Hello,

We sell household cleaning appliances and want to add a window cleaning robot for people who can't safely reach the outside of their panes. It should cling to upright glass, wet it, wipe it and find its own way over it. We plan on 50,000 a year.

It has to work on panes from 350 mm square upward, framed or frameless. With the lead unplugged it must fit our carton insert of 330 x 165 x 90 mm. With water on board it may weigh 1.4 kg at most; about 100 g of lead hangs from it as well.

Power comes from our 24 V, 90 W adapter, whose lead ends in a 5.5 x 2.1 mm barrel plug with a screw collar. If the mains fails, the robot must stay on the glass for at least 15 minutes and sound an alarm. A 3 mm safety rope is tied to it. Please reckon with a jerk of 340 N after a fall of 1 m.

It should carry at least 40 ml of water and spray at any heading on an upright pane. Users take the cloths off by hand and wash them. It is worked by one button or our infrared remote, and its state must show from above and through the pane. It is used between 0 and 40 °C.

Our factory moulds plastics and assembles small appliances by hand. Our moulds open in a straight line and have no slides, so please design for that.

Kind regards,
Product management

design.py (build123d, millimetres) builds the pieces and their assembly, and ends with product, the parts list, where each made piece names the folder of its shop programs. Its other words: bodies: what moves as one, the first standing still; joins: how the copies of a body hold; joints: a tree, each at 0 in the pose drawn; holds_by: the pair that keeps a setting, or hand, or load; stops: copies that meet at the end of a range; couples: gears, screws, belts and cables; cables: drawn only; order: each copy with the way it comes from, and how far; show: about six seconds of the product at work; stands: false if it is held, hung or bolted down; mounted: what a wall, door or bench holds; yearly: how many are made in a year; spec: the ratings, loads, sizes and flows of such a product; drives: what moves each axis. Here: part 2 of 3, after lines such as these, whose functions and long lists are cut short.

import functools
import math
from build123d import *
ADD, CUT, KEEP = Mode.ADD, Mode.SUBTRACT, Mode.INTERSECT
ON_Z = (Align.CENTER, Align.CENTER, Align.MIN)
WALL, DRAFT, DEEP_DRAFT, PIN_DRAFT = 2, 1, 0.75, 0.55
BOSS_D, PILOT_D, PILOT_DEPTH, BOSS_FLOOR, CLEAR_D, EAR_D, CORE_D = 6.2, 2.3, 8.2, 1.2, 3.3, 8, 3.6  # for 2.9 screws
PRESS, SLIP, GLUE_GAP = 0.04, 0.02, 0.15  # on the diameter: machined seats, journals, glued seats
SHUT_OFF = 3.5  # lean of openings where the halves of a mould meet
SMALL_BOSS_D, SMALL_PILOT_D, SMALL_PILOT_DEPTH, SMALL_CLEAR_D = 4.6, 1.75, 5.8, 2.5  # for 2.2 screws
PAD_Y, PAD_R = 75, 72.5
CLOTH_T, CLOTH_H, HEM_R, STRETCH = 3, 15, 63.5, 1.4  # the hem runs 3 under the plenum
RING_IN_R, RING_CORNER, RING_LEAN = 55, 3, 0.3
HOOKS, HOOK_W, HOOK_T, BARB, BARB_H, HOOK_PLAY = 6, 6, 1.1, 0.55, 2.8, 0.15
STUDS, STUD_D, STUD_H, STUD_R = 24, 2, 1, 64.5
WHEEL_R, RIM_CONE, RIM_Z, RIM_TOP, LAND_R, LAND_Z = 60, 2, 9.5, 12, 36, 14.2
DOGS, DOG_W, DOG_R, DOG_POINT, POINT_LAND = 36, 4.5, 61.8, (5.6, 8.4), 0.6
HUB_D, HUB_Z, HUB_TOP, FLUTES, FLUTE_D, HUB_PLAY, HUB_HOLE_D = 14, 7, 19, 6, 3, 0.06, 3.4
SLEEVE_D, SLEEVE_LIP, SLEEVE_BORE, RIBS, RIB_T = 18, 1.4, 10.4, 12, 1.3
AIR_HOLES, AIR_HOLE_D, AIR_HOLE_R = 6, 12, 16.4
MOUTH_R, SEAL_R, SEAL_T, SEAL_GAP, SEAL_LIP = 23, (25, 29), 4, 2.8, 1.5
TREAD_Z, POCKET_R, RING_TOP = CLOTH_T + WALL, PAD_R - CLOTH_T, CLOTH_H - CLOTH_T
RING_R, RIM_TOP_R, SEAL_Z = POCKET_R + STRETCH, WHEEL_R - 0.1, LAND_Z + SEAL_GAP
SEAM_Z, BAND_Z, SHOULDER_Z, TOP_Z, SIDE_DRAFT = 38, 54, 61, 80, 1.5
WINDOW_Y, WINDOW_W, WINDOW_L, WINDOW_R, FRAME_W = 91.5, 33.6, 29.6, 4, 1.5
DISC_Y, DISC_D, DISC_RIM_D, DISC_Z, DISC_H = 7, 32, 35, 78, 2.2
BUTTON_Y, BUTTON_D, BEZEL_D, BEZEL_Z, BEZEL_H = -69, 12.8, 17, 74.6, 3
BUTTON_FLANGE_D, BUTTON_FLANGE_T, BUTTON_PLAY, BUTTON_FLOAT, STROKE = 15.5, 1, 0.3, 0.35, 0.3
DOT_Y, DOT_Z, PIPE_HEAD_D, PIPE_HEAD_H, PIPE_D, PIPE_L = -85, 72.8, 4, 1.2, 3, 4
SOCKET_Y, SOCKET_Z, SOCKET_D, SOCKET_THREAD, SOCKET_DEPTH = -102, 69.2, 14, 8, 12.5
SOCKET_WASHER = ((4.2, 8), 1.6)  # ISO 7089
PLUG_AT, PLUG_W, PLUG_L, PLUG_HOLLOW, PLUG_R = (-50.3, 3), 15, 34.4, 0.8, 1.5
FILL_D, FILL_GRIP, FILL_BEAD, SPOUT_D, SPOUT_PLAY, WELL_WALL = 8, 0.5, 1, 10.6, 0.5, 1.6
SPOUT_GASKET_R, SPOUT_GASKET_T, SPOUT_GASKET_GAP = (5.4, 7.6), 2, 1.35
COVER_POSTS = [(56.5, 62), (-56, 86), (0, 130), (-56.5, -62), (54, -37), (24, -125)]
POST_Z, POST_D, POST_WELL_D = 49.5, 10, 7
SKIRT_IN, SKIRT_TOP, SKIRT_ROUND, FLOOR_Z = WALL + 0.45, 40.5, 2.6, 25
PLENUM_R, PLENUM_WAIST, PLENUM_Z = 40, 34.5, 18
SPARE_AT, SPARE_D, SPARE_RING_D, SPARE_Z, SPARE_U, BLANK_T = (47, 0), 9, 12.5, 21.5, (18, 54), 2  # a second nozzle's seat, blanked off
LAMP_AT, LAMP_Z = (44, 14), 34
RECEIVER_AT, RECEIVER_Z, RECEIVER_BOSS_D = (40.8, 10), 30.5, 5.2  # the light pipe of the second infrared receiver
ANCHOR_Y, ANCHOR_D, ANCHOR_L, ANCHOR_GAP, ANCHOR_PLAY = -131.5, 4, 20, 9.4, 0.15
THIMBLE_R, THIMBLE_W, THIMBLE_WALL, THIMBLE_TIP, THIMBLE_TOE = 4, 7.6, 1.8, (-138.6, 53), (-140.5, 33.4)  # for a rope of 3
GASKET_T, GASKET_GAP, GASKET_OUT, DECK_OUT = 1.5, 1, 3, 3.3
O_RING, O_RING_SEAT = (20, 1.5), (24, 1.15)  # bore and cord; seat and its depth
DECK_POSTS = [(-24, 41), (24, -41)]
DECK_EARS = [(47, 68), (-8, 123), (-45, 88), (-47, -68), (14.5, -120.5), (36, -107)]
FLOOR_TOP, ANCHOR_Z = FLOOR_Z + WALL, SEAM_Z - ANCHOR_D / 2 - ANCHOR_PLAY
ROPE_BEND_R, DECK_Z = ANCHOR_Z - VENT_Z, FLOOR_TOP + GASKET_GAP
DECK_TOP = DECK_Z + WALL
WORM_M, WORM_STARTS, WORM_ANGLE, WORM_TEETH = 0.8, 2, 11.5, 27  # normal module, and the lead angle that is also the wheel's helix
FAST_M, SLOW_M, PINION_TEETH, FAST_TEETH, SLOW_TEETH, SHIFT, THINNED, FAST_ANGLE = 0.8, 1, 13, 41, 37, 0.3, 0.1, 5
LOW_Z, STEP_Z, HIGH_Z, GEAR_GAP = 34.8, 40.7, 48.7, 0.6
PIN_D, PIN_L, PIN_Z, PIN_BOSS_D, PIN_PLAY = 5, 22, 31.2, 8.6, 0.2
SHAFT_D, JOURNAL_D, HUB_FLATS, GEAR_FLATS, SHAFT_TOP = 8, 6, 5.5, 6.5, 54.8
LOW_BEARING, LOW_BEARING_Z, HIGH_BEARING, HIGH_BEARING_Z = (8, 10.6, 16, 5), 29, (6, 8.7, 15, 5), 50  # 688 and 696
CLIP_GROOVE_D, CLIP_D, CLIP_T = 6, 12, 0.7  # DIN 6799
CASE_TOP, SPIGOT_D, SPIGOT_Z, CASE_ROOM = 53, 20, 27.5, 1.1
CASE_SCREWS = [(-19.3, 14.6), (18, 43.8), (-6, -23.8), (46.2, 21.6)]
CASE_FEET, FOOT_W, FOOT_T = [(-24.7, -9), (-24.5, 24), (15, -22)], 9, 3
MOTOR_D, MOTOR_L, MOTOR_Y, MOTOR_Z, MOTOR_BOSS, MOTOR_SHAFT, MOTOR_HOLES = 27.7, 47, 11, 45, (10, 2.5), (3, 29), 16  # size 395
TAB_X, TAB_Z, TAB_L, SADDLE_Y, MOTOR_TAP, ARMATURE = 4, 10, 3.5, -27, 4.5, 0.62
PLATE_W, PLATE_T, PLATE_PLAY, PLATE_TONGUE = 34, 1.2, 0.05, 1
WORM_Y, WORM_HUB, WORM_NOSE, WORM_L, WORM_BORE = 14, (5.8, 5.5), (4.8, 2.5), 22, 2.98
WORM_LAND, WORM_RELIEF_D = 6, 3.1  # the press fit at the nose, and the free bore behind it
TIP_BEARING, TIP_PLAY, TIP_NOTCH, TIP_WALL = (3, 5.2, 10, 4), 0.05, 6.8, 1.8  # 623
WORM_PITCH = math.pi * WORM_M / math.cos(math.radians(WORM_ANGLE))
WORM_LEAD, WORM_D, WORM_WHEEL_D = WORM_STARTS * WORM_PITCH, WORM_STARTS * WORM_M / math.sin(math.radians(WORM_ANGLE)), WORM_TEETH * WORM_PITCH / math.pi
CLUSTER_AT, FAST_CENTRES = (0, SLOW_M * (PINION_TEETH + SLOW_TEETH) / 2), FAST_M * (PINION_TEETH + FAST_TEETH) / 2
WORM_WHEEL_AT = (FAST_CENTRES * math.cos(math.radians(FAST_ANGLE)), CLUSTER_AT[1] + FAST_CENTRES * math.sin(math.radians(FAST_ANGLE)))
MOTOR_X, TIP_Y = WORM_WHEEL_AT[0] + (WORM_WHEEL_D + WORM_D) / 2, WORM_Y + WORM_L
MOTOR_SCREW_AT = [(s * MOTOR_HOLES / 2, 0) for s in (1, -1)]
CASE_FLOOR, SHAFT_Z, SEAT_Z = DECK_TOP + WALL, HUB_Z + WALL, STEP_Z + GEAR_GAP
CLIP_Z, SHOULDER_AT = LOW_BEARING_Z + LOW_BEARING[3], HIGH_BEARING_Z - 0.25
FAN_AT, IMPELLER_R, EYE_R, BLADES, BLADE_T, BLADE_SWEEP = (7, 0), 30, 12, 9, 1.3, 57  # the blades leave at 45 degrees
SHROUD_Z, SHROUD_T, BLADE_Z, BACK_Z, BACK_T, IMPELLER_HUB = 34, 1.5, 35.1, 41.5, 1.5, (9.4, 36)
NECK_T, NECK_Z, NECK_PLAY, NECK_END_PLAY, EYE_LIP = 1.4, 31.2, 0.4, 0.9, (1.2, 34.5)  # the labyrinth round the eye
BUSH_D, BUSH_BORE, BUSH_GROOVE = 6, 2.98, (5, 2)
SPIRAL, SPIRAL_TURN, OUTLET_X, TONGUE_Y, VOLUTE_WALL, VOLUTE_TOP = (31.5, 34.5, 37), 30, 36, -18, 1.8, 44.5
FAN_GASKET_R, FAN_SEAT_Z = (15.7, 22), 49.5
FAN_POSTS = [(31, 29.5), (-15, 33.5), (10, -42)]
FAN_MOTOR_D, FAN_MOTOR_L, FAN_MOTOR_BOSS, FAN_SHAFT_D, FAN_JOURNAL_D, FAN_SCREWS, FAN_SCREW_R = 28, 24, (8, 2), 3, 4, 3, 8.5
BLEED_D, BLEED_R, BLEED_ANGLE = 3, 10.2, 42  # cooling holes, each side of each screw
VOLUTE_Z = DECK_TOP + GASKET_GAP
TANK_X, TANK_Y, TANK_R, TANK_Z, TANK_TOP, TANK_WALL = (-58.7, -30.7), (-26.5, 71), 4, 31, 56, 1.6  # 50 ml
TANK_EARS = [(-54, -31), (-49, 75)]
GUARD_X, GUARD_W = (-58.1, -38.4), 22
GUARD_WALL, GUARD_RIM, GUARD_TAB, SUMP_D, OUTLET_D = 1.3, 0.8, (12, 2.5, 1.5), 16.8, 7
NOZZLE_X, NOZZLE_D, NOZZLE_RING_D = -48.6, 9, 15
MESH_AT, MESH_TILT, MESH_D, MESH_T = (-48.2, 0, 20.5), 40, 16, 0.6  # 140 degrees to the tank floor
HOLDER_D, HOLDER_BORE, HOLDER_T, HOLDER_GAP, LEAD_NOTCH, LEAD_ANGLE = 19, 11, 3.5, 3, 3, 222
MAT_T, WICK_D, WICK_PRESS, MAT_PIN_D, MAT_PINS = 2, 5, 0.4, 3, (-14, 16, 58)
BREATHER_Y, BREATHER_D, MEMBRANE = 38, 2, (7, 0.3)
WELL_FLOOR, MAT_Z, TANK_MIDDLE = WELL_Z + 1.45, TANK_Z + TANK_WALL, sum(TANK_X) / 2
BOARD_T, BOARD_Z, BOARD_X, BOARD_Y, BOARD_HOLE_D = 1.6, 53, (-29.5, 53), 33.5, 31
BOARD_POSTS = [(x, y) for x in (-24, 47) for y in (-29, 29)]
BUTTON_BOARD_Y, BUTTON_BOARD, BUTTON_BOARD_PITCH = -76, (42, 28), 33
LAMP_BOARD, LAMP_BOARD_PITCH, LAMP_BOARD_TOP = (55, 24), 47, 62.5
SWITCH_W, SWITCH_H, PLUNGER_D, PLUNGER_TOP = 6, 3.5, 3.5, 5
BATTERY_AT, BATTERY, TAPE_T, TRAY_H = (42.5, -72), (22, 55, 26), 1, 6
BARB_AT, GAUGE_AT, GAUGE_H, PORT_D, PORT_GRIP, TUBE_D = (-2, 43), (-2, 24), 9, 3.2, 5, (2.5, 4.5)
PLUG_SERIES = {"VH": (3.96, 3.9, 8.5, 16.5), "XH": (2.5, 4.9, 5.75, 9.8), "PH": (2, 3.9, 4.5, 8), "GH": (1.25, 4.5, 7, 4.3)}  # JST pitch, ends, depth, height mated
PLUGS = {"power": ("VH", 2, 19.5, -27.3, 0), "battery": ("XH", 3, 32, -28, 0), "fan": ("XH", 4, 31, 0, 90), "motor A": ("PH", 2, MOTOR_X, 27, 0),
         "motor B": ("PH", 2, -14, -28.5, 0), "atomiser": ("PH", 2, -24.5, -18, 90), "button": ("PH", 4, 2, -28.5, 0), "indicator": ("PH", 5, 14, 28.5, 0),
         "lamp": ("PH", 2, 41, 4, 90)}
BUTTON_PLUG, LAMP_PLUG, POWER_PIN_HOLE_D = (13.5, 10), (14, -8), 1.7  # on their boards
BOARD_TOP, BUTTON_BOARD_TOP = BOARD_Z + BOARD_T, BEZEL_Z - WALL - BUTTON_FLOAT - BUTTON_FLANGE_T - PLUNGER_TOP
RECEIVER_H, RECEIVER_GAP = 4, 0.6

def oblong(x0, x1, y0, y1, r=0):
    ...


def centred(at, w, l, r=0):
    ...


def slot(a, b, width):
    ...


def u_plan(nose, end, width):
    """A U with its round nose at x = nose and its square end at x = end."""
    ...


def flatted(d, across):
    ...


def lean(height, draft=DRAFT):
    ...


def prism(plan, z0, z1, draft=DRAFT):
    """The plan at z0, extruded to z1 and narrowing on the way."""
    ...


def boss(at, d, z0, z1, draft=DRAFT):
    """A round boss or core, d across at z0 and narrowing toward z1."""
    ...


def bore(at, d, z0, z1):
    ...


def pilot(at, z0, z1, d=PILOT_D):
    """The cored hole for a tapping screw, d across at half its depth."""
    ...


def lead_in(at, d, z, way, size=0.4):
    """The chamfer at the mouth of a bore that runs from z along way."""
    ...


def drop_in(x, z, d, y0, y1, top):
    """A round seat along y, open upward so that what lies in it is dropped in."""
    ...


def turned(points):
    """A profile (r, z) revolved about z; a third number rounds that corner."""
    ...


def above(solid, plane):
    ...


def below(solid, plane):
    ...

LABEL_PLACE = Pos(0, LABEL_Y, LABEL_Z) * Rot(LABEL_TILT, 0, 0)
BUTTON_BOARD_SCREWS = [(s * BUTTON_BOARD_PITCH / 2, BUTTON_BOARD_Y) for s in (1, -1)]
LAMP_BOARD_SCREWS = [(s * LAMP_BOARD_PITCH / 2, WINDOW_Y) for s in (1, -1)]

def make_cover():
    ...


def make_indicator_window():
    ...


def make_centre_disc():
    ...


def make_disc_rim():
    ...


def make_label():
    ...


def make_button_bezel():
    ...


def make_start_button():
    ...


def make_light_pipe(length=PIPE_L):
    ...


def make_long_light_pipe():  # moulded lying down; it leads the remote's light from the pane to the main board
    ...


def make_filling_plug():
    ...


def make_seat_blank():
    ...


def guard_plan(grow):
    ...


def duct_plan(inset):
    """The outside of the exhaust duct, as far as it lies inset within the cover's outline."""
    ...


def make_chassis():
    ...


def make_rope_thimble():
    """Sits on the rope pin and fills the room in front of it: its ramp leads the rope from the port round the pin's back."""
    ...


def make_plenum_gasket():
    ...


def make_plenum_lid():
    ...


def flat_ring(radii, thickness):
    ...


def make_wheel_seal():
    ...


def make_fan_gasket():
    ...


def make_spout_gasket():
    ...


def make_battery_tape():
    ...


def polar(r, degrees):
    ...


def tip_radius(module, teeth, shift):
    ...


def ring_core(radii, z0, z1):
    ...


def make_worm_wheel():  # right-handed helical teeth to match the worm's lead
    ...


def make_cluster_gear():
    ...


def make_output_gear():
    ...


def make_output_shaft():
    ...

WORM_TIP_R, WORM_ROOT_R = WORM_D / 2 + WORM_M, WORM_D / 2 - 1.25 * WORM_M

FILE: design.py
WORM_GROOVE = WORM_PITCH / 2 + 1.5 * THINNED - 2.5 * WORM_M * math.tan(math.radians(20))  # width at the root


def make_worm():  # right-handed; a short land grips the shaft's knurl, and its nose bears on the tip bearing's inner ring
    out = WORM_TIP_R + 0.2
    wide = WORM_GROOVE / 2 + (out - WORM_ROOT_R) * math.tan(math.radians(20))
    mesh_z = WORM_WHEEL_AT[1] - WORM_Y
    with BuildPart() as turn:
        with BuildLine():
            Helix(WORM_LEAD, WORM_LEAD, WORM_D / 2)
        with BuildSketch(Plane.XZ):
            Polygon((WORM_ROOT_R, -WORM_GROOVE / 2), (out, -wide), (out, wide), (WORM_ROOT_R, WORM_GROOVE / 2), align=None)
        sweep(is_frenet=True)
    with BuildPart() as worm:
        add(turned([(WORM_RELIEF_D / 2 + 0.3, 0), (WORM_HUB[0] / 2, 0), (WORM_HUB[0] / 2, WORM_HUB[1]), (WORM_TIP_R - 0.8, WORM_HUB[1]), (WORM_TIP_R, WORM_HUB[1] + 0.8),
                    (WORM_TIP_R, WORM_L - WORM_NOSE[1]), (WORM_NOSE[0] / 2, WORM_L - WORM_NOSE[1]), (WORM_NOSE[0] / 2, WORM_L), (WORM_BORE / 2, WORM_L),
                    (WORM_BORE / 2, WORM_L - WORM_LAND), (WORM_RELIEF_D / 2, WORM_L - WORM_LAND), (WORM_RELIEF_D / 2, 0.3)]))
        for k in range(-5, 4):
            add(turn.part.moved(Pos(0, 0, mesh_z + k * WORM_PITCH) * Rot(0, 0, 180)), mode=CUT)
    return worm.part


PLATE_X, MOTOR_BAY = (MOTOR_X - PLATE_W / 2, MOTOR_X + PLATE_W / 2), (MOTOR_X - MOTOR_D / 2 - 0.3, MOTOR_X + MOTOR_D / 2 + 0.3)
PLATE_Z = (CASE_FLOOR - MOTOR_Z, CASE_TOP + PLATE_TONGUE - 0.1 - MOTOR_Z)
MOTOR_SCREW_CLEAR = 2.7


def make_motor_plate():
    with BuildPart() as plate:
        extrude(oblong(-PLATE_W / 2, PLATE_W / 2, -PLATE_Z[1], -PLATE_Z[0], 1), PLATE_T)
        Hole(MOTOR_BOSS[0] / 2 + 0.05)
        with GridLocations(MOTOR_HOLES, 0, 2, 1):
            Hole(MOTOR_SCREW_CLEAR / 2)
    return plate.part


def tip_plan(grow):
    """The block in which the worm's tip bearing lies."""
    half = TIP_BEARING[2] / 2 + WALL + 0.3 + grow
    return oblong(MOTOR_X - half, MOTOR_X + half, TIP_Y - TIP_WALL - 0.2, TIP_Y + TIP_BEARING[3] + WALL + 0.4 + grow, 1)


def tip_core(grow=0):
    return prism(centred((MOTOR_X, TIP_Y + TIP_BEARING[3] / 2), TIP_BEARING[2] + 2 * grow, TIP_BEARING[3] + 2 * grow), DECK_TOP, MOTOR_Z - TIP_BEARING[2] / 2 - WALL + grow)


def case_plan(wall):
    """The room for the gears (wall = 0), or the case round it."""
    grow = CASE_ROOM + wall
    back = MOTOR_Y + PLATE_T + WALL
    with BuildSketch() as plan:
        Circle(tip_radius(SLOW_M, SLOW_TEETH, -SHIFT) + grow - 0.1)
        with Locations(CLUSTER_AT):
            Circle(tip_radius(FAST_M, FAST_TEETH, -SHIFT) + grow)
        add(oblong(0, MOTOR_X + WORM_TIP_R + grow + 0.3, back - wall, WORM_WHEEL_AT[1] + WORM_WHEEL_D / 2 + WORM_M + grow, 5 + wall))
        add(oblong(MOTOR_BAY[0], MOTOR_BAY[1] + wall, MOTOR_Y - (WALL if wall else 4), back + 3.5 + wall))
        if wall:
            add(oblong(0, PLATE_X[1] + wall + 0.2, MOTOR_Y - WALL, back + 0.4))
            add(tip_plan(wall - WALL))
        else:
            add(oblong(0, MOTOR_X, back, back + 8))
    return plan.sketch


def plate_slot(play):
    return oblong(PLATE_X[0] - play, PLATE_X[1] + play, MOTOR_Y - play, MOTOR_Y + PLATE_T + play)


def motor_bay():
    return prism(oblong(*MOTOR_BAY, 0, MOTOR_Y + PLATE_PLAY), SPIGOT_Z, TOP_Z, 0)


def make_gear_case():
    pins = (CLUSTER_AT, WORM_WHEEL_AT)
    seat_d = LOW_BEARING[2] - PRESS
    with BuildPart() as case:
        add(prism(case_plan(WALL), DECK_TOP, CASE_TOP, DEEP_DRAFT))
        add([boss(at, BOSS_D + 0.5, DECK_TOP, CASE_TOP, DEEP_DRAFT) for at in CASE_SCREWS])
        add([prism(slot((x / 2, y / 2), (x, y), FOOT_W), DECK_TOP, DECK_TOP + FOOT_T) for x, y in CASE_FEET])
        add(prism(case_plan(0), CASE_TOP, CASE_FLOOR, DEEP_DRAFT), mode=CUT)
        add(prism(oblong(*MOTOR_BAY, 0, MOTOR_Y - PLATE_PLAY), CASE_FLOOR, DECK_TOP, 0), mode=CUT)
        add(prism(plate_slot(PLATE_PLAY + lean(CASE_TOP - CASE_FLOOR, PIN_DRAFT)), CASE_TOP, CASE_FLOOR, PIN_DRAFT), mode=CUT)
        # the tip bearing lies between two walls, which take the worm's thrust both ways
        add(prism(tip_plan(-0.1), CASE_FLOOR, CASE_TOP, DEEP_DRAFT) - boss(WORM_WHEEL_AT, WORM_WHEEL_D + 2 * WORM_M + 2, CASE_TOP, CASE_FLOOR, DEEP_DRAFT))
        add([drop_in(MOTOR_X, MOTOR_Z, TIP_BEARING[2] + 2 * TIP_PLAY, TIP_Y - TIP_PLAY, TIP_Y + TIP_BEARING[3] + TIP_PLAY, CASE_TOP),
             drop_in(MOTOR_X, MOTOR_Z, TIP_NOTCH, TIP_Y - 2 * TIP_WALL, TIP_Y + TIP_BEARING[3] + 0.6, CASE_TOP), tip_core()], mode=CUT)
        # spigot and seat of the lower bearing
        add([bore((0, 0), SPIGOT_D, CASE_FLOOR, CLIP_Z), bore((0, 0), SPIGOT_D, DECK_TOP, SPIGOT_Z + 0.5), boss((0, 0), SPIGOT_D, SPIGOT_Z + 0.5, SPIGOT_Z, 45)])
        add([bore((0, 0), seat_d, LOW_BEARING_Z, CLIP_Z), lead_in((0, 0), seat_d, CLIP_Z, -1), bore((0, 0), seat_d - 2.4, SPIGOT_Z, CLIP_Z)], mode=CUT)
        # pins and screws
        add([bore(at, PIN_BOSS_D, CASE_FLOOR, LOW_Z) for at in pins])
        for at in pins:
            add([bore(at, PIN_D - PRESS, PIN_Z, LOW_Z), lead_in(at, PIN_D - PRESS, LOW_Z, -1, 0.3)], mode=CUT)
        add([pilot(at, CASE_TOP, CASE_TOP - PILOT_DEPTH) for at in CASE_SCREWS], mode=CUT)
        add([boss(at, CORE_D, DECK_TOP, CASE_TOP - PILOT_DEPTH - WALL) for at in CASE_SCREWS], mode=CUT)
        with Locations(*[(x, y, DECK_TOP + FOOT_T) for x, y in CASE_FEET]):
            CounterBoreHole(CLEAR_D / 2, BOSS_D / 2, FOOT_T - WALL, FOOT_T)
    return case.part


def make_gear_case_lid():
    pins = (CLUSTER_AT, WORM_WHEEL_AT)
    seat_d, seat_z, boss_z = HIGH_BEARING[2] - PRESS, HIGH_BEARING_Z + HIGH_BEARING[3], HIGH_Z + 0.3
    with BuildPart() as lid:
        with BuildSketch(Plane.XY.offset(CASE_TOP)):
            add(case_plan(WALL - 0.3))
            with Locations(*CASE_SCREWS):
                Circle(BOSS_D / 2)
        extrude(amount=WALL)
        add([motor_bay(), prism(plate_slot(PLATE_PLAY), CASE_TOP, CASE_TOP + PLATE_TONGUE, 0)], mode=CUT)
        add([bore((0, 0), seat_d + 2 * WALL, CASE_TOP, HIGH_BEARING_Z), bore((0, 0), seat_d + 2 * WALL, CASE_TOP, seat_z + WALL)])
        add([bore((0, 0), seat_d, HIGH_BEARING_Z, seat_z), lead_in((0, 0), seat_d, HIGH_BEARING_Z, 1), bore((0, 0), seat_d - 2.6, seat_z, seat_z + 0.5)], mode=CUT)
        add(prism(centred((MOTOR_X, TIP_Y + TIP_BEARING[3] / 2), TIP_WALL, TIP_BEARING[3] - 0.4), CASE_TOP, MOTOR_Z + TIP_BEARING[2] / 2 + TIP_PLAY))
        add([boss(at, PIN_BOSS_D, CASE_TOP, boss_z) for at in pins])
        for at in pins:
            add([bore(at, PIN_D - PRESS, boss_z, PIN_Z + PIN_L + 0.3), lead_in(at, PIN_D - PRESS, boss_z, 1)], mode=CUT)
        with Locations(*[(x, y, CASE_TOP + WALL) for x, y in CASE_SCREWS]):
            Hole(CLEAR_D / 2, WALL)
    return lid.part


# Discs

def hook_places():
    return [Rot(0, 0, 360 * (k + 0.25) / HOOKS) for k in range(HOOKS)]


def hub_plan():
    with BuildSketch() as plan:
        Circle(HUB_D / 2)
        with PolarLocations(HUB_D / 2, FLUTES):
            Circle(FLUTE_D / 2, mode=CUT)
        fillet(plan.vertices().filter_by(lambda v: abs(v.Y) > 0.01), 0.6)
    return plan.sketch


def hub_socket(grow=0):
    return flatted(SHAFT_D + HUB_PLAY + 2 * grow, HUB_FLATS + HUB_PLAY + 2 * grow)


def make_wheel_hub():  # takes the shaft's flats steel on steel, and is moulded into the wheel by its flutes
    with BuildPart() as hub:
        add(prism(hub_plan(), HUB_Z, HUB_TOP, 0))
        add([prism(hub_socket(), HUB_TOP, SHAFT_Z, 0), prism(hub_socket(0.4), HUB_TOP, HUB_TOP - 0.4, 45), bore((0, 0), HUB_HOLE_D, HUB_Z, SHAFT_Z)], mode=CUT)
    return hub.part


def make_wheel():
    foot = WHEEL_R - RIM_CONE
    knee = foot - WALL
    with BuildPart() as rib:
        add(prism(oblong(SLEEVE_D / 2 - 1, knee + 0.6, -RIB_T / 2 - 0.1, RIB_T / 2 + 0.1), LAND_Z - 1, HUB_Z))
        add(turned([(0, 0), (knee + 1, 0), (knee + 1, RIM_Z - 1), (LAND_R, LAND_Z - 1), (0, LAND_Z - 1)]), mode=KEEP)
    with BuildPart() as dog:
        with BuildSketch(Plane.YZ.offset(foot - 0.5)):
            side = [(POINT_LAND / 2, DOG_POINT[0]), (DOG_W / 2 - 0.05, DOG_POINT[1]), (DOG_W / 2, RIM_Z)]
            Polygon(*side, *[(-y, z) for y, z in side[::-1]], align=None)
        extrude(amount=DOG_R - foot + 1)
        add(boss((0, 0), 2 * DOG_R, RIM_Z, TREAD_Z, 8), mode=KEEP)
    with BuildPart() as wheel:
        # the rim's cone centres the ring, and the pointed dogs turn its hooks into the nearest gaps, where they drive it
        add(turned([(0, LAND_Z), (LAND_R, LAND_Z), (knee, RIM_Z), (WHEEL_R - WALL + 0.3, RIM_Z), (WHEEL_R - WALL + 0.4, RIM_TOP), (RIM_TOP_R, RIM_TOP),
                    (WHEEL_R, RIM_Z), (foot, TREAD_Z), (knee + 0.3, TREAD_Z), (knee + 0.2, RIM_Z - WALL), (LAND_R - 0.2, LAND_Z - WALL), (0, LAND_Z - WALL)]))
        with PolarLocations(0, DOGS):
            add(dog.part)
        with PolarLocations(0, RIBS):
            add(rib.part)
        add([boss((0, 0), SLEEVE_D, LAND_Z, HUB_TOP + SLEEVE_LIP), boss((0, 0), SLEEVE_D, LAND_Z - WALL, HUB_Z - SLEEVE_LIP)])
        add([boss(polar(AIR_HOLE_R, 360 * (k + 0.5) / AIR_HOLES), AIR_HOLE_D + 0.2, HUB_Z, LAND_Z) for k in range(AIR_HOLES)], mode=CUT)
        add([prism(hub_plan(), HUB_Z, HUB_TOP, 0), bore((0, 0), SLEEVE_BORE, HUB_Z - SLEEVE_LIP, HUB_TOP + SLEEVE_LIP)], mode=CUT)
    return wheel.part


HOOK_R, CATCH_Z = WHEEL_R + HOOK_PLAY, RIM_TOP + BARB


def hook_window():
    """The way through the tread by which the mould reaches a barb; its sides lean with the hook's."""
    foot, half = lean(CATCH_Z - CLOTH_T, SHUT_OFF), HOOK_W / 2 - lean(CATCH_Z - TREAD_Z, SHUT_OFF)
    with BuildPart() as window:
        loft([oblong(HOOK_R - 1.05 - grow, HOOK_R, -half - grow, half + grow).moved(Pos(0, 0, z)) for z, grow in ((CLOTH_T, foot), (CATCH_Z, 0))], ruled=True)
    return window.part


def make_cloth_ring():
    tip, neck, top = RIM_TOP_R - BARB, HOOK_R - 0.1, CATCH_Z + BARB_H
    side = [(HOOK_W / 2, TREAD_Z), (HOOK_W / 2 - lean(CATCH_Z + 0.3 - TREAD_Z, SHUT_OFF), CATCH_Z + 0.3), (POINT_LAND / 2, top)]
    # a 45 degree ramp holds the ring on the wheel's rim, and lets go at a pull; the hook's point finds a gap between the dogs
    with BuildPart() as hook:
        with BuildSketch(Plane.XZ):
            Polygon((HOOK_R, TREAD_Z), (HOOK_R + HOOK_T, TREAD_Z), (HOOK_R + HOOK_T - 0.25, top), (HOOK_R + 0.3, top), (tip, CATCH_Z + 0.3), (tip, CATCH_Z),
                    (neck, CATCH_Z - neck + tip), align=None)
        extrude(amount=HOOK_W, both=True)
        with BuildSketch(Plane.YZ):
            Polygon(*side, *[(-y, z) for y, z in side[::-1]], align=None)
        extrude(amount=RING_R, mode=KEEP)
    with BuildPart() as ring:
        add(turned([(RING_IN_R, CLOTH_T), (RING_R - RING_LEAN, CLOTH_T, RING_CORNER), (RING_R, RING_TOP, 1), (RING_R - WALL, RING_TOP, 0.5),
                    (RING_R - WALL - RING_LEAN, TREAD_Z, RING_CORNER - WALL), (RING_IN_R, TREAD_Z)]))
        add([place * hook_window() for place in hook_places()], mode=CUT)
        add([place * hook.part for place in hook_places()])
        # studs that bite into the cloth's back and carry the torque
        add([boss(polar(STUD_R, 360 * k / STUDS), STUD_D, CLOTH_T, CLOTH_T - STUD_H, 30) for k in range(STUDS)])
    return ring.part


# Split-fibre terry, 80 % polyester and 20 % polyamide; each lot must grip damp glass with a friction of 0.6 or more
def make_cloth():
    with BuildPart() as cloth:
        add(turned([(0, 0), (PAD_R - RING_LEAN, 0, RING_CORNER + CLOTH_T), (PAD_R, CLOTH_H, 1 + CLOTH_T), (HEM_R, CLOTH_H), (HEM_R, RING_TOP, CLOTH_T - 0.4),
                    (POCKET_R, RING_TOP, 1), (POCKET_R - RING_LEAN, CLOTH_T, RING_CORNER), (0, CLOTH_T)]))
    return cloth.part


# Fan, about its own axis

def volute_plan(grow, outlet):
    start, half, end = (r + grow for r in SPIRAL)
    tongue = TONGUE_Y + grow
    lip = (math.sqrt(start**2 - tongue**2), tongue)
    with BuildSketch() as plan:
        with BuildLine():
            CenterArc(((start - half) / 2, 0), (start + half) / 2, 0, 180)
            CenterArc((end - half, 0), end, 180, 90)
            Polyline((end - half, -end), (2 * outlet, -end), (2 * outlet, tongue), lip)
            RadiusArc(lip, (start, 0), -start)
        make_face()
        fillet(plan.vertices().sort_by_distance((*lip, 0))[0], 0.7)
    return plan.sketch.rotate(Axis.Z, SPIRAL_TURN) & oblong(-2 * outlet, outlet, -2 * outlet, 2 * outlet)


def outlet_limit():
    """All that lies behind the outlet's leaning mouth."""
    return prism(oblong(-2 * OUTLET_X, OUTLET_X - 0.05, -2 * OUTLET_X, 2 * OUTLET_X), VOLUTE_TOP, VOLUTE_Z, SHUT_OFF)


def make_volute():
    spigot = 2 * FAN_GASKET_R[0] - 0.8
    with BuildPart() as volute:
        add(prism(volute_plan(VOLUTE_WALL, OUTLET_X), VOLUTE_TOP, VOLUTE_Z))
        add(prism(volute_plan(0, OUTLET_X + 5), VOLUTE_TOP, VOLUTE_Z + WALL), mode=CUT)
        add(outlet_limit(), mode=KEEP)
        add(bore((0, 0), spigot, VOLUTE_Z, DECK_Z + 0.5))
        # the shroud's neck runs in a groove round the eye
        add(bore((0, 0), 2 * (EYE_R - NECK_PLAY), VOLUTE_Z, EYE_LIP[1]))
        add(ring_core((EYE_R - NECK_PLAY, EYE_R + NECK_T + NECK_PLAY + 0.1), EYE_LIP[1], NECK_Z - NECK_END_PLAY), mode=CUT)
        add(boss((0, 0), 2 * (EYE_R - NECK_PLAY - EYE_LIP[0]) + 0.2, DECK_Z + 0.5, EYE_LIP[1]), mode=CUT)
    return volute.part


FAN_EARS = [(x - FAN_AT[0], y - FAN_AT[1]) for x, y in FAN_POSTS]
FAN_SCREW_AT = [polar(FAN_SCREW_R, 360 * k / FAN_SCREWS) for k in range(FAN_SCREWS)]
BLEED_AT = [polar(BLEED_R, 360 * k / FAN_SCREWS + s * BLEED_ANGLE) for k in range(FAN_SCREWS) for s in (1, -1)]


# The fan draws 0.6 l/s of dry air in by the inlets, past the disc motors and the main board, through its own motor and out behind the impeller
def make_fan_lid():  # it also roofs the exhaust duct
    with BuildPart() as lid:
        add(prism(volute_plan(-0.2, OUTLET_X), VOLUTE_TOP, VOLUTE_TOP - 1, 0))
        add(prism(volute_plan(-1.4, OUTLET_X + 5), VOLUTE_TOP, VOLUTE_TOP - 1, 0), mode=CUT)
        with BuildSketch(Plane.XY.offset(VOLUTE_TOP)):
            add(volute_plan(VOLUTE_WALL, OUTLET_X + 1))
            add(duct_plan(SKIRT_IN + 0.2).moved(Pos(-FAN_AT[0], -FAN_AT[1])))
            for at in FAN_EARS:
                add(slot((0, 0), at, EAR_D - 0.4))
        extrude(amount=WALL)
        add(bore((0, 0), FAN_MOTOR_D, VOLUTE_TOP, FAN_SEAT_Z))
        add(bore((0, 0), FAN_MOTOR_D - 2 * WALL, VOLUTE_TOP, FAN_SEAT_Z - WALL), mode=CUT)
        with Locations((0, 0, FAN_SEAT_Z)):
            Hole(FAN_MOTOR_BOSS[0] / 2 + 0.05, WALL)
            with Locations(*FAN_SCREW_AT):
                Hole(MOTOR_SCREW_CLEAR / 2 + 0.05, WALL)
            with Locations(*BLEED_AT):
                Hole(BLEED_D / 2, WALL)
        with Locations(*[(x, y, VOLUTE_TOP + WALL) for x, y in FAN_EARS]):
            Hole(CLEAR_D / 2, WALL)
    return lid.part


def blade_plan(thickness):
    """One blade, swept back for a fan that turns anticlockwise."""
    root, tip = EYE_R + 1.4, IMPELLER_R - 1.2
    with BuildSketch() as plan:
        with BuildLine() as line:
            ThreePointArc(polar(root, 0), polar((root + tip) / 2, -0.67 * BLADE_SWEEP), polar(tip, -BLADE_SWEEP))
        SlotArc(line.wire(), thickness)
    return plan.sketch


def make_impeller_bush():  # knurled, moulded into the impeller, and pressed on the shaft up to its shoulder
    low, top, r = IMPELLER_HUB[1], BACK_Z + BACK_T, BUSH_BORE / 2
    groove = [(low + top + s * BUSH_GROOVE[1]) / 2 for s in (-1, 1)]
    with BuildPart() as bush:
        add(turned([(r, low), (BUSH_D / 2, low), (BUSH_D / 2, groove[0]), (BUSH_GROOVE[0] / 2, groove[0]), (BUSH_GROOVE[0] / 2, groove[1]), (BUSH_D / 2, groove[1]),
                    (BUSH_D / 2, top), (r + 0.3, top), (r, top - 0.3)]))
    return bush.part


def make_impeller():  # welded to its shroud, it is balanced to G6.3 by spotting the back plate; the spots are left off
    top = BACK_Z + BACK_T
    with BuildPart() as impeller:
        add(bore((0, 0), 2 * IMPELLER_R, BACK_Z, top))
        add(turned([(0, IMPELLER_HUB[1]), (IMPELLER_HUB[0] / 2 - 0.3, IMPELLER_HUB[1], 0.8), (IMPELLER_HUB[0] / 2, BACK_Z), (0, BACK_Z)]))
        with PolarLocations(0, BLADES):
            add(prism(blade_plan(BLADE_T), BACK_Z, BLADE_Z, DEEP_DRAFT))
        add([make_impeller_bush(), bore((0, 0), BUSH_GROOVE[0] - 1, IMPELLER_HUB[1], top)], mode=CUT)
    return impeller.part


def make_impeller_shroud():
    top = SHROUD_Z + SHROUD_T
    with BuildPart() as shroud:
        add(turned([(EYE_R, NECK_Z), (EYE_R + NECK_T, NECK_Z), (EYE_R + NECK_T, SHROUD_Z), (IMPELLER_R, SHROUD_Z), (IMPELLER_R, top), (EYE_R, top)]))
        with PolarLocations(0, BLADES):
            add(prism(blade_plan(BLADE_T), top, BLADE_Z, 0), mode=CUT)
    return shroud.part


# Spray

MESH_PLACE = Pos(*MESH_AT) * Rot(0, MESH_TILT, 0)
SUMP_AT = ((GUARD_X[0] + GUARD_X[1]) / 2, 0)


def mesh_plane(rise):
    return Plane(MESH_PLACE).offset(rise)


OUTLET_AT = (mesh_plane(HOLDER_GAP / 2).origin.X, 0)


def tank_plan(inset):
    return oblong(TANK_X[0] + inset, TANK_X[1] - inset, TANK_Y[0] + inset, TANK_Y[1] - inset, TANK_R - inset)


def make_tank():
    rim, middle = TANK_TOP - TANK_WALL, sum(TANK_Y) / 2
    with BuildPart() as tank:
        add(prism(tank_plan(0), TANK_Z, rim, DEEP_DRAFT))
        add([prism(slot((x, y + math.copysign(EAR_D, middle - y)), (x, y), EAR_D - 0.4), TANK_Z, TANK_Z + WALL, 0) for x, y in TANK_EARS])
        add(above(boss(SUMP_AT, SUMP_D, TANK_Z, PLENUM_Z - 5), mesh_plane(HOLDER_GAP / 2)))
        add(prism(tank_plan(TANK_WALL), rim, TANK_Z + TANK_WALL, DEEP_DRAFT), mode=CUT)
        add(above(boss(SUMP_AT, SUMP_D - 2 * TANK_WALL, TANK_Z + TANK_WALL, PLENUM_Z - 5), mesh_plane(HOLDER_GAP / 2 + TANK_WALL)), mode=CUT)
        add(bore(OUTLET_AT, OUTLET_D, PLENUM_Z - 5, TANK_Z), mode=CUT)
        with Locations(*[(x, y, TANK_Z + WALL) for x, y in TANK_EARS]):
            Hole(CLEAR_D / 2, WALL)
    return tank.part

def make_tank_lid():
    rim, spout = TANK_TOP - TANK_WALL, WELL_FLOOR - 0.2
    with BuildPart() as lid:
        add(prism(tank_plan(0.3), rim, TANK_TOP, 0))
        chamfer(lid.edges().group_by(Axis.Z)[-1], 0.3)
        add(prism(tank_plan(TANK_WALL + 0.1), rim, rim - 1.5, 0))
        add(prism(tank_plan(TANK_WALL + 1.2), rim, rim - 1.5, 0), mode=CUT)
        # pins hold the wick mat on the floor
        add([boss((TANK_MIDDLE, y), MAT_PIN_D, rim, MAT_Z + MAT_T - 0.3, DEEP_DRAFT) for y in MAT_PINS])
        # the spout rises through the floor of the cover's well; the breather lies under its membrane
        add([boss(PLUG_AT, SPOUT_D, TANK_TOP, spout - 0.3), boss(PLUG_AT, SPOUT_D - 0.1, spout - 0.3, spout, 30)])
        add([bore(PLUG_AT, FILL_D, spout, rim), boss(PLUG_AT, FILL_D + FILL_BEAD, spout, rim, 20), bore((TANK_MIDDLE, BREATHER_Y), BREATHER_D, TANK_TOP, rim)], mode=CUT)
    return lid.part


# On an upright pane the tank's floor is a wall, which the water touches at any heading; the mat soaks it up and the wick takes it to the mesh
def make_wick_mat():  # needled polyester felt, 85 % open, that lifts water 100 mm
    with BuildPart() as mat:
        extrude(centred((0, 0), TANK_X[1] - TANK_X[0] - 2 * WALL, TANK_Y[1] - TANK_Y[0] - 2 * WALL, TANK_R - WALL), MAT_T)
    return mat.part


def make_nozzle_guard():
    face, top = -HOLDER_GAP / 2 - GUARD_WALL - 0.2, TANK_Z - 0.1
    with BuildPart() as guard:
        add(above(prism(guard_plan(0), FLOOR_TOP, CLOTH_T), mesh_plane(face - GUARD_RIM)))
        # a rim stands round the face, open at its outer end
        add(below(prism(u_plan(GUARD_X[1] - GUARD_WALL, GUARD_X[0] - WALL, GUARD_W - 2 * GUARD_WALL), CLOTH_T, FLOOR_TOP), mesh_plane(face)), mode=CUT)
        add(prism(guard_plan(0), FLOOR_TOP, top))
        add(prism(centred((SUMP_AT[0] - 2, 0), GUARD_TAB[0], GUARD_W + 2 * GUARD_TAB[1], 1), FLOOR_TOP, FLOOR_TOP + GUARD_TAB[2], 0))
        add(above(prism(guard_plan(0.1 - GUARD_WALL), top, CLOTH_T), mesh_plane(-HOLDER_GAP / 2)), mode=CUT)
        add(below(bore((NOZZLE_X, 0), NOZZLE_RING_D, CLOTH_T, FLOOR_TOP), mesh_plane(face + 0.4)), mode=CUT)
        add(bore((NOZZLE_X, 0), NOZZLE_D, CLOTH_T, top), mode=CUT)
        # way out for the atomiser's leads
        add(prism(oblong(GUARD_X[0] + GUARD_WALL + 0.3, GUARD_X[0] + 7, -GUARD_W, -GUARD_W / 4), top, FLOOR_TOP), mode=CUT)
    return guard.part


def make_atomiser_holder():
    r, h, g, inside = HOLDER_BORE / 2, HOLDER_T / 2, MESH_T / 2, HOLDER_GAP / 2 + TANK_WALL
    upright = Pos(0, 0, HOLDER_GAP / 2) * Rot(0, -MESH_TILT, 0)
    with BuildPart() as holder:
        add(turned([(r, -h), (HOLDER_D / 2, -h, 0.6), (HOLDER_D / 2, h, 0.6), (0, h), (0, g + 0.4), (r, g + 0.4), (r, g), (MESH_D / 2, g), (MESH_D / 2, -g), (r, -g)]))
        # neck and bead button into the tank's outlet like a grommet
        for d, z0, z1 in ((OUTLET_D, h, inside), (OUTLET_D + 1, inside, inside + 0.9)):
            add(below(above(upright * bore((0, 0), d, -OUTLET_D, OUTLET_D), Plane.XY.offset(z0)), Plane.XY.offset(z1)))
        add(above(upright * bore((0, 0), OUTLET_D - 2.4, -OUTLET_D, OUTLET_D), Plane.XY), mode=CUT)
        # the leads leave by a notch in the dry lip; the wet lip, which seals, stays whole
        add(Rot(0, 0, LEAD_ANGLE) * prism(oblong(0, HOLDER_D, -LEAD_NOTCH / 2, LEAD_NOTCH / 2), -g, -h, 0), mode=CUT)
    return holder.part


# Boards

def make_main_board():
    with BuildPart() as board:
        extrude(oblong(*BOARD_X, -BOARD_Y, BOARD_Y, 3), BOARD_T)
        with Locations(FAN_AT):
            Hole(BOARD_HOLE_D / 2)
        with Locations(*BOARD_POSTS):
            Hole(1.6)
        with Locations(PLUGS["power"][2:4]), GridLocations(PLUG_SERIES["VH"][0], 0, 2, 1):
            Hole(POWER_PIN_HOLE_D / 2)
    return board.part


def small_board(size, pitch):
    with BuildPart() as board:
        extrude(centred((0, 0), *size, 2), BOARD_T)
        with GridLocations(pitch, 0, 2, 1):
            Hole(SMALL_CLEAR_D / 2)
    return board.part


def make_button_board():
    return small_board(BUTTON_BOARD, BUTTON_BOARD_PITCH)


def make_indicator_board():
    return small_board(LAMP_BOARD, LAMP_BOARD_PITCH)


# Bought parts

def make_screw(d, length, head_d, head_h, point):
    tip = [(0, -length), (0.1 * d, -length), (d / 2, 0.8 * d - length)] if point else [(0, -length), (0.38 * d, -length), (d / 2, 0.12 * d - length)]
    with BuildPart() as screw:
        add(turned([*tip, (d / 2, 0), (head_d / 2, 0), (head_d / 2, head_h, 0.55 * head_h), (0, head_h)]))
        for w, l in ((0.5, 0.12), (0.12, 0.5)):
            add(prism(centred((0, 0), w * head_d, l * head_d), head_h, 0.45 * head_h, 0), mode=CUT)
    return screw.part


def make_pin(d, length):
    with BuildPart() as pin:
        Cylinder(d / 2, length, align=ON_Z)
        chamfer(pin.edges().filter_by(GeomType.CIRCLE), 0.3)
    return pin.part


def make_inner_ring(bearing):
    return flat_ring((bearing[0] / 2, bearing[1] / 2), bearing[3])


def make_outer_ring(bearing):  # balls, cage and seals are drawn as one web of this ring
    seal, race, r, width = bearing[1] / 2 + 0.1, (bearing[2] - bearing[1] + bearing[0]) / 2, bearing[2] / 2, bearing[3]
    with BuildPart() as ring:
        add(turned([(seal, 0.3), (race, 0.3), (race, 0), (r, 0), (r, width), (race, width), (race, width - 0.3), (seal, width - 0.3)]))
    return ring.part


def make_o_ring():
    with BuildPart() as ring:
        Torus(sum(O_RING) / 2, O_RING[1] / 2)
    return ring.part


def make_clip():
    with BuildPart() as clip:
        add(flat_ring((CLIP_GROOVE_D / 2, CLIP_D / 2), CLIP_T))
        add(prism(oblong(0, CLIP_D, -0.44 * CLIP_GROOVE_D, 0.44 * CLIP_GROOVE_D), 0, CLIP_T, 0), mode=CUT)
    return clip.part


def make_socket_nut():
    with BuildPart() as nut:
        with BuildSketch():
            RegularPolygon(6.5, 6, major_radius=False)
        extrude(amount=4)
        Hole(SOCKET_THREAD / 2)
    return nut.part


def make_power_socket():  # for a 5.5 x 2.1 barrel plug with a screw collar; the collar's thread is left off
    lugs = -SOCKET_DEPTH + 3.5
    with BuildPart() as socket:
        add(turned([(0, lugs), (3.25, lugs), (3.25, -8), (SOCKET_THREAD / 2, -8), (SOCKET_THREAD / 2, 0), (SOCKET_D / 2, 0), (SOCKET_D / 2, 1.8, 0.6), (5.2, 1.8),
                    (5.2, 3.8, 0.4), (4.2, 3.8), (4.2, 2.6), (2.9, 2.6), (2.9, -6.5), (1.05, -6.5), (1.05, 2.4, 0.9), (0, 2.4)]))
        add([prism(centred((x, 0), 0.6, 2.6), lugs, -SOCKET_DEPTH, 0) for x in (-2, 2)])
    return socket.part


def motor_can(d, length, front_boss, shaft_d, holes):
    """A motor's fixed part, with its front face on z = 0 and its shaft along +z."""
    with BuildPart() as can:
        add(turned([(shaft_d / 2 + 0.05, front_boss[1]), (front_boss[0] / 2, front_boss[1]), (front_boss[0] / 2, 0), (d / 2, 0, 1), (d / 2, -length, 0.6),
                    (front_boss[0] / 2, -length), (front_boss[0] / 2, -length - 1.5), (shaft_d / 2 + 0.05, -length - 1.5)]))
        add(bore((0, 0), ARMATURE * d + 0.8, -MOTOR_TAP - 1, 3 - length), mode=CUT)
        add([bore(at, 2.5, 0, -MOTOR_TAP) for at in holes], mode=CUT)
    return can.part


def make_disc_motor():
    with BuildPart() as motor:
        add(motor_can(MOTOR_D, MOTOR_L, MOTOR_BOSS, MOTOR_SHAFT[0], MOTOR_SCREW_AT))
        add([prism(centred((x, -TAB_Z), 2.8, 0.6), -MOTOR_L, -MOTOR_L - TAB_L, 0) for x in (TAB_X, -TAB_X)])
    return motor.part


def make_fan_motor():
    with BuildPart() as motor:
        add(motor_can(FAN_MOTOR_D, FAN_MOTOR_L, FAN_MOTOR_BOSS, FAN_JOURNAL_D, FAN_SCREW_AT))
        add([bore((x, -y), BLEED_D, 0, -FAN_MOTOR_L) for x, y in BLEED_AT], mode=CUT)
    return motor.part


def make_fan_rotor():
    with BuildPart() as rotor:
        add(make_rotor(FAN_MOTOR_D, FAN_MOTOR_L, FAN_SHAFT_D, FAN_SEAT_Z - IMPELLER_HUB[1]))
        add(bore((0, 0), FAN_JOURNAL_D, -FAN_MOTOR_L - 1, FAN_SEAT_Z - BACK_Z - BACK_T))
    return rotor.part


def make_rotor(d, length, shaft_d, shaft_l):  # the knurl that grips the worm or the impeller's bush is left off the shaft
    with BuildPart() as rotor:
        add(bore((0, 0), shaft_d, -length - 1, shaft_l))
        chamfer(rotor.edges().sort_by(Axis.Z)[-1], 0.3)
        add(bore((0, 0), ARMATURE * d, -MOTOR_TAP - 1.1, 3.1 - length))
    return rotor.part


def make_battery():
    with BuildPart() as pack:
        Box(*BATTERY, align=ON_Z)
        fillet(pack.edges(), 2)
    return pack.part


def make_atomiser():
    g = MESH_T / 2
    with BuildPart() as disc:
        add(turned([(0, -0.4), (2, -0.05), (4, -0.05), (4, -g), (MESH_D / 2, -g), (MESH_D / 2, g), (4, g), (4, 0.05), (2, 0.05), (0, -0.3)]))
    return disc.part


def make_wick():
    with BuildPart() as wick:
        add(above(bore(OUTLET_AT, WICK_D, CLOTH_H, MAT_Z + WICK_PRESS), mesh_plane(0.05)))
    return wick.part


def make_membrane():
    with BuildPart() as patch:
        Cylinder(MEMBRANE[0] / 2, MEMBRANE[1], align=ON_Z)
    return patch.part


def make_lamp():
    with BuildPart() as lamp:
        add(turned([(0, 0), (1.9, 0), (1.9, 1), (1.5, 1), (1.5, 5.15, 1.4), (0, 5.15)]))
        add([prism(centred((x, 0), 0.5, 0.5), 0, -4, 0) for x in (-1.25, 1.25)])
    return lamp.part


def make_switch():
    with BuildPart() as switch:
        Box(SWITCH_W, SWITCH_W, SWITCH_H, align=ON_Z)
        add(bore((0, 0), PLUNGER_D + 0.1, SWITCH_H, SWITCH_H - 1 - STROKE), mode=CUT)
    return switch.part


def make_plunger():
    with BuildPart() as plunger:
        add(bore((0, 0), PLUNGER_D, SWITCH_H - 1, PLUNGER_TOP))
    return plunger.part


def make_pressure_sensor():
    with BuildPart() as gauge:
        Box(7, 7, 3.5, align=ON_Z)
        add(bore((0, 0), PORT_D, 0, GAUGE_H))
        add(bore((0, 0), 1.1, 2, GAUGE_H), mode=CUT)
    return gauge.part


def make_infrared_receiver():
    with BuildPart() as receiver:
        Box(7.5, 5.3, 2.6, align=ON_Z)
        add(boss((0, 0), 5, 2.6, RECEIVER_H, 20))
    return receiver.part


def make_pressure_tube():
    bend_z, low = BOARD_TOP + GAUGE_H, DECK_TOP + 1
    with BuildPart() as tube:
        with BuildLine():
            Line((*BARB_AT, low), (*BARB_AT, bend_z))
            TangentArc((*BARB_AT, bend_z), (*GAUGE_AT, bend_z), tangent=(0, 0, 1))
            Line((*GAUGE_AT, bend_z), (*GAUGE_AT, bend_z - PORT_GRIP))
        with BuildSketch(Plane((*BARB_AT, low))):
            Circle(TUBE_D[1] / 2)
            Circle(TUBE_D[0] / 2, mode=CUT)
        sweep()
    return tube.part


def make_plug(series, ways):  # only the header is soldered, and the plug pulls out of it; both are drawn as one piece
    """A keyed header with its plug pushed home; the ways lie along x."""
    pitch, ends, depth, height = PLUG_SERIES[series]
    length = (ways - 1) * pitch + ends
    with BuildPart() as plug:
        if series == "GH":
            Box(length, depth - 3, height, align=ON_Z)
            add(prism(oblong(1 - length / 2, length / 2 - 1, 2 - depth, 0), 0.6, height - 0.6, 0))
        else:
            Box(length, depth, height - 2.4, align=ON_Z)
            Box(length - 1.4, depth - 1.4, height, align=ON_Z)
            add(prism(centred((0, 0.6 - depth / 2), pitch, 1.2), 0, height - 0.8, 0))
    return plug.part


# Places

ENDS = {"A": Pos(0, PAD_Y), "B": Rot(0, 0, 180) * Pos(0, PAD_Y)}
UPSIDE_DOWN, ALONG_Y = Rot(180, 0, 0), Rot(-90, 0, 0)
MOTOR_PLACE = Pos(MOTOR_X, MOTOR_Y, MOTOR_Z) * ALONG_Y
FAN_PLACE = Pos(*FAN_AT)
FAN_MOTOR_PLACE = FAN_PLACE * Pos(0, 0, FAN_SEAT_Z) * UPSIDE_DOWN
SWITCH_PLACE = Pos(0, BUTTON_Y, BUTTON_BOARD_TOP)
BUTTON_PLUG_PLACE = Pos(BUTTON_PLUG[0], BUTTON_BOARD_Y + BUTTON_PLUG[1], BUTTON_BOARD_TOP) * Rot(0, 0, 180)
LAMP_PLUG_PLACE = Pos(LAMP_PLUG[0], WINDOW_Y + LAMP_PLUG[1], LAMP_BOARD_TOP)


def at_both_ends(*places):
    return [end * place for end in ENDS.values() for place in places or [Location()]]


def plug_place(name):
    _, _, x, y, turn = PLUGS[name]
    return Pos(x, y, BOARD_TOP) * Rot(0, 0, turn)


def plug_places(series, ways):
    return [plug_place(name) for name, plug in PLUGS.items() if plug[:2] == (series, ways)]


# Tapping screws 2.9 x 9.5, by what they hold
SCREWS = {"plenum lid": [Pos(x, y, DECK_TOP) for x, y in DECK_POSTS + DECK_EARS],
          "gear case lids": at_both_ends(*[Pos(x, y, CASE_TOP + WALL) for x, y in CASE_SCREWS]),
          "gearmotors": at_both_ends(*[Pos(x, y, CASE_FLOOR) for x, y in CASE_FEET]),
          "fan": [Pos(x, y, VOLUTE_TOP + WALL) for x, y in FAN_POSTS],
          "tank": [Pos(x, y, TANK_Z + WALL) for x, y in TANK_EARS],
          "main board": [Pos(x, y, BOARD_TOP) for x, y in BOARD_POSTS],
          "cover": [Pos(x, y, POST_Z - WALL) * UPSIDE_DOWN for x, y in COVER_POSTS]}

if __name__ == "__main__":
    gear_case, gear_case_lid, motor_plate, worm = make_gear_case(), make_gear_case_lid(), make_motor_plate(), make_worm()
    worm_wheel, cluster_gear, output_gear, output_shaft = make_worm_wheel(), make_cluster_gear(), make_output_gear(), make_output_shaft()
    wheel, cloth_ring, cloth, wheel_seal, light_pipe = make_wheel(), make_cloth_ring(), make_cloth(), make_wheel_seal(), make_light_pipe()
    disc_motor, disc_rotor, gear_pin, clip = make_disc_motor(), make_rotor(MOTOR_D, MOTOR_L, *MOTOR_SHAFT), make_pin(PIN_D, PIN_L), make_clip()
    low_inner, low_outer = make_inner_ring(LOW_BEARING), make_outer_ring(LOW_BEARING)
    high_inner, high_outer = make_inner_ring(HIGH_BEARING), make_outer_ring(HIGH_BEARING)
    tip_inner, tip_outer, wheel_hub = make_inner_ring(TIP_BEARING), make_outer_ring(TIP_BEARING), make_wheel_hub()
    screw, small_screw = make_screw(2.9, 9.5, 5.5, 2.4, True), make_screw(2.2, 6.5, 4.2, 1.8, True)
    motor_screw, wheel_screw, washer = make_screw(2.5, 5, 5, 2.1, False), make_screw(3, 8, 5.6, 2.4, False), flat_ring((1.6, 3.5), 0.5)
    two_way_plug, o_ring = make_plug("PH", 2), make_o_ring()
    assembly = Compound(children=[
        Location() * make_chassis(),  # Chassis-1
        Location() * make_cover(),  # Cover-1
        Location() * make_indicator_window(),  # Indicator window-1
        Pos(0, DISC_Y, DISC_Z) * make_centre_disc(),  # Centre disc-1
        Pos(0, DISC_Y, DISC_Z) * make_disc_rim(),  # Disc rim-1
        LABEL_PLACE * make_label(),  # Label-1
        Pos(0, BUTTON_Y, BEZEL_Z) * make_button_bezel(),  # Button bezel-1
        Pos(0, BUTTON_Y, BUTTON_BOARD_TOP + PLUNGER_TOP) * make_start_button(),  # Start button-1
        Pos(0, DOT_Y, DOT_Z) * light_pipe,  # Light pipe-1
        Pos(*LAMP_AT, FLOOR_Z) * UPSIDE_DOWN * light_pipe,  # Light pipe-2
        Pos(*RECEIVER_AT, FLOOR_Z) * UPSIDE_DOWN * make_long_light_pipe(),  # Long light pipe-1
        Pos(0, SOCKET_Y, SOCKET_Z) * make_power_socket(),  # Power socket-1
        Pos(0, SOCKET_Y, SOCKET_Z - WALL) * UPSIDE_DOWN * flat_ring(*SOCKET_WASHER),  # Socket washer-1
        Pos(0, SOCKET_Y, SOCKET_Z - WALL - SOCKET_WASHER[1]) * UPSIDE_DOWN * make_socket_nut(),  # Socket nut-1
        Location() * make_filling_plug(),  # Filling plug-1
        Pos(-ANCHOR_L / 2, ANCHOR_Y, ANCHOR_Z) * Rot(0, 90, 0) * make_pin(ANCHOR_D, ANCHOR_L),  # Rope pin-1
        Pos(-THIMBLE_W / 2, ANCHOR_Y, ANCHOR_Z) * Plane.YZ.location * make_rope_thimble(),  # Rope thimble-1
        Pos(0, 0, FLOOR_TOP - (GASKET_T - GASKET_GAP) / 2) * make_plenum_gasket(),  # Plenum gasket-1
        Location() * make_plenum_lid(),  # Plenum lid-1
        *[place * wheel_seal for place in at_both_ends(Pos(0, 0, SEAL_Z - SEAL_T))],  # Wheel seal
        *[place * o_ring for place in at_both_ends(Pos(0, 0, DECK_TOP - O_RING_SEAT[1] / 2))],  # Spigot O-ring
        *[place * gear_case for place in at_both_ends()],  # Gear case
        *[place * gear_case_lid for place in at_both_ends()],  # Gear case lid
        *[place * disc_motor for place in at_both_ends(MOTOR_PLACE)],  # Disc motor
        *[place * disc_rotor for place in at_both_ends(MOTOR_PLACE)],  # Disc motor rotor
        *[place * motor_plate for place in at_both_ends(MOTOR_PLACE)],  # Motor plate
        *[place * worm for place in at_both_ends(MOTOR_PLACE * Pos(0, 0, WORM_Y - MOTOR_Y))],  # Worm
        *[place * tip_inner for place in at_both_ends(MOTOR_PLACE * Pos(0, 0, TIP_Y - MOTOR_Y))],  # Tip bearing inner ring
        *[place * tip_outer for place in at_both_ends(MOTOR_PLACE * Pos(0, 0, TIP_Y - MOTOR_Y))],  # Tip bearing outer ring
        *[place * worm_wheel for place in at_both_ends(Pos(*WORM_WHEEL_AT))],  # Worm wheel
        *[place * cluster_gear for place in at_both_ends(Pos(*CLUSTER_AT))],  # Cluster gear
        *[place * gear_pin for place in at_both_ends(Pos(*CLUSTER_AT, PIN_Z), Pos(*WORM_WHEEL_AT, PIN_Z))],  # Gear pin
        *[place * output_gear for place in at_both_ends()],  # Output gear
        *[place * output_shaft for place in at_both_ends()],  # Output shaft
        *[place * clip for place in at_both_ends(Pos(0, 0, CLIP_Z))],  # Shaft clip
        *[place * low_inner for place in at_both_ends(Pos(0, 0, LOW_BEARING_Z))],  # Lower bearing inner ring
        *[place * low_outer for place in at_both_ends(Pos(0, 0, LOW_BEARING_Z))],  # Lower bearing outer ring
        *[place * high_inner for place in at_both_ends(Pos(0, 0, HIGH_BEARING_Z))],  # Upper bearing inner ring
        *[place * high_outer for place in at_both_ends(Pos(0, 0, HIGH_BEARING_Z))],  # Upper bearing outer ring
        *[place * wheel for place in at_both_ends()],  # Wheel
        *[place * wheel_hub for place in at_both_ends()],  # Wheel hub
        *[place * washer for place in at_both_ends(Pos(0, 0, HUB_Z) * UPSIDE_DOWN)],  # Wheel washer
        *[place * wheel_screw for place in at_both_ends(Pos(0, 0, HUB_Z - 0.5) * UPSIDE_DOWN)],  # Wheel screw
        *[place * cloth_ring for place in at_both_ends()],  # Cloth ring
        *[place * cloth for place in at_both_ends()],  # Cloth
        FAN_PLACE * Pos(0, 0, DECK_TOP - (GASKET_T - GASKET_GAP) / 2) * make_fan_gasket(),  # Fan gasket-1
        FAN_PLACE * make_volute(),  # Volute-1
        FAN_PLACE * make_fan_lid(),  # Fan lid-1
        FAN_PLACE * make_impeller(),  # Impeller-1
        FAN_PLACE * make_impeller_bush(),  # Impeller bush-1
        FAN_PLACE * make_impeller_shroud(),  # Impeller shroud-1
        FAN_MOTOR_PLACE * make_fan_motor(),  # Fan motor-1
        FAN_MOTOR_PLACE * make_fan_rotor(),  # Fan motor rotor-1
        Location() * make_tank(),  # Tank-1
        Location() * make_tank_lid(),  # Tank lid-1
        Pos(TANK_MIDDLE, sum(TANK_Y) / 2, MAT_Z) * make_wick_mat(),  # Wick mat-1
        Location() * make_wick(),  # Wick-1
        Pos(TANK_MIDDLE, BREATHER_Y, TANK_TOP) * make_membrane(),  # Breather membrane-1
        Pos(*PLUG_AT, TANK_TOP - (SPOUT_GASKET_T - SPOUT_GASKET_GAP) / 2) * make_spout_gasket(),  # Spout gasket-1
        Location() * make_nozzle_guard(),  # Nozzle guard-1
        MESH_PLACE * make_atomiser_holder(),  # Atomiser holder-1
        MESH_PLACE * make_atomiser(),  # Atomiser-1
        Pos(*BATTERY_AT, DECK_TOP) * make_battery_tape(),  # Battery tape-1
        Pos(*BATTERY_AT, DECK_TOP + TAPE_T) * make_battery(),  # Battery-1
        Pos(0, 0, BOARD_Z) * make_main_board(),  # Main board-1
        Pos(0, BUTTON_BOARD_Y, BUTTON_BOARD_TOP - BOARD_T) * make_button_board(),  # Button board-1
        Pos(0, WINDOW_Y, LAMP_BOARD_TOP - BOARD_T) * make_indicator_board(),  # Indicator board-1
        SWITCH_PLACE * make_switch(),  # Start switch-1
        SWITCH_PLACE * make_plunger(),  # Start switch plunger-1
        Pos(*GAUGE_AT, BOARD_TOP) * make_pressure_sensor(),  # Pressure sensor-1
        Pos(*RECEIVER_AT, BOARD_Z) * UPSIDE_DOWN * make_infrared_receiver(),  # Infrared receiver-1
        Location() * make_pressure_tube(),  # Pressure tube-1
        Pos(*SPARE_AT, FLOOR_Z - BLANK_T) * make_seat_blank(),  # Seat blank-1
        Pos(*LAMP_AT, LAMP_Z + 1) * Rot(0, 0, 90) * UPSIDE_DOWN * make_lamp(),  # Underside lamp-1
        plug_place("power") * make_plug("VH", 2),  # Power plug-1
        plug_place("battery") * make_plug("XH", 3),  # Battery plug-1
        plug_place("fan") * make_plug("XH", 4),  # Fan plug-1
        *[place * two_way_plug for place in plug_places("PH", 2)],  # Two-way plug
        plug_place("button") * make_plug("PH", 4),  # Button lead plug-1
        plug_place("indicator") * make_plug("PH", 5),  # Indicator lead plug-1
        BUTTON_PLUG_PLACE * make_plug("GH", 4),  # Button board plug-1
        LAMP_PLUG_PLACE * make_plug("GH", 5),  # Indicator board plug-1
        *[place * screw for places in SCREWS.values() for place in places],  # Screw
        *[Pos(x, y, BUTTON_BOARD_TOP - BOARD_T) * UPSIDE_DOWN * small_screw for x, y in BUTTON_BOARD_SCREWS],  # Board screw
        *[Pos(x, y, LAMP_BOARD_TOP - BOARD_T) * UPSIDE_DOWN * small_screw for x, y in LAMP_BOARD_SCREWS],  # Board screw
        *[place * motor_screw for place in at_both_ends(*[MOTOR_PLACE * Pos(x, y, PLATE_T) for x, y in MOTOR_SCREW_AT])],  # Motor screw
        *[FAN_MOTOR_PLACE * Pos(x, y, WALL) * motor_screw for x, y in FAN_SCREW_AT],  # Motor screw
    ])

# The product

X, Y, Z = Vector(1, 0, 0), Vector(0, 1, 0), Vector(0, 0, 1)
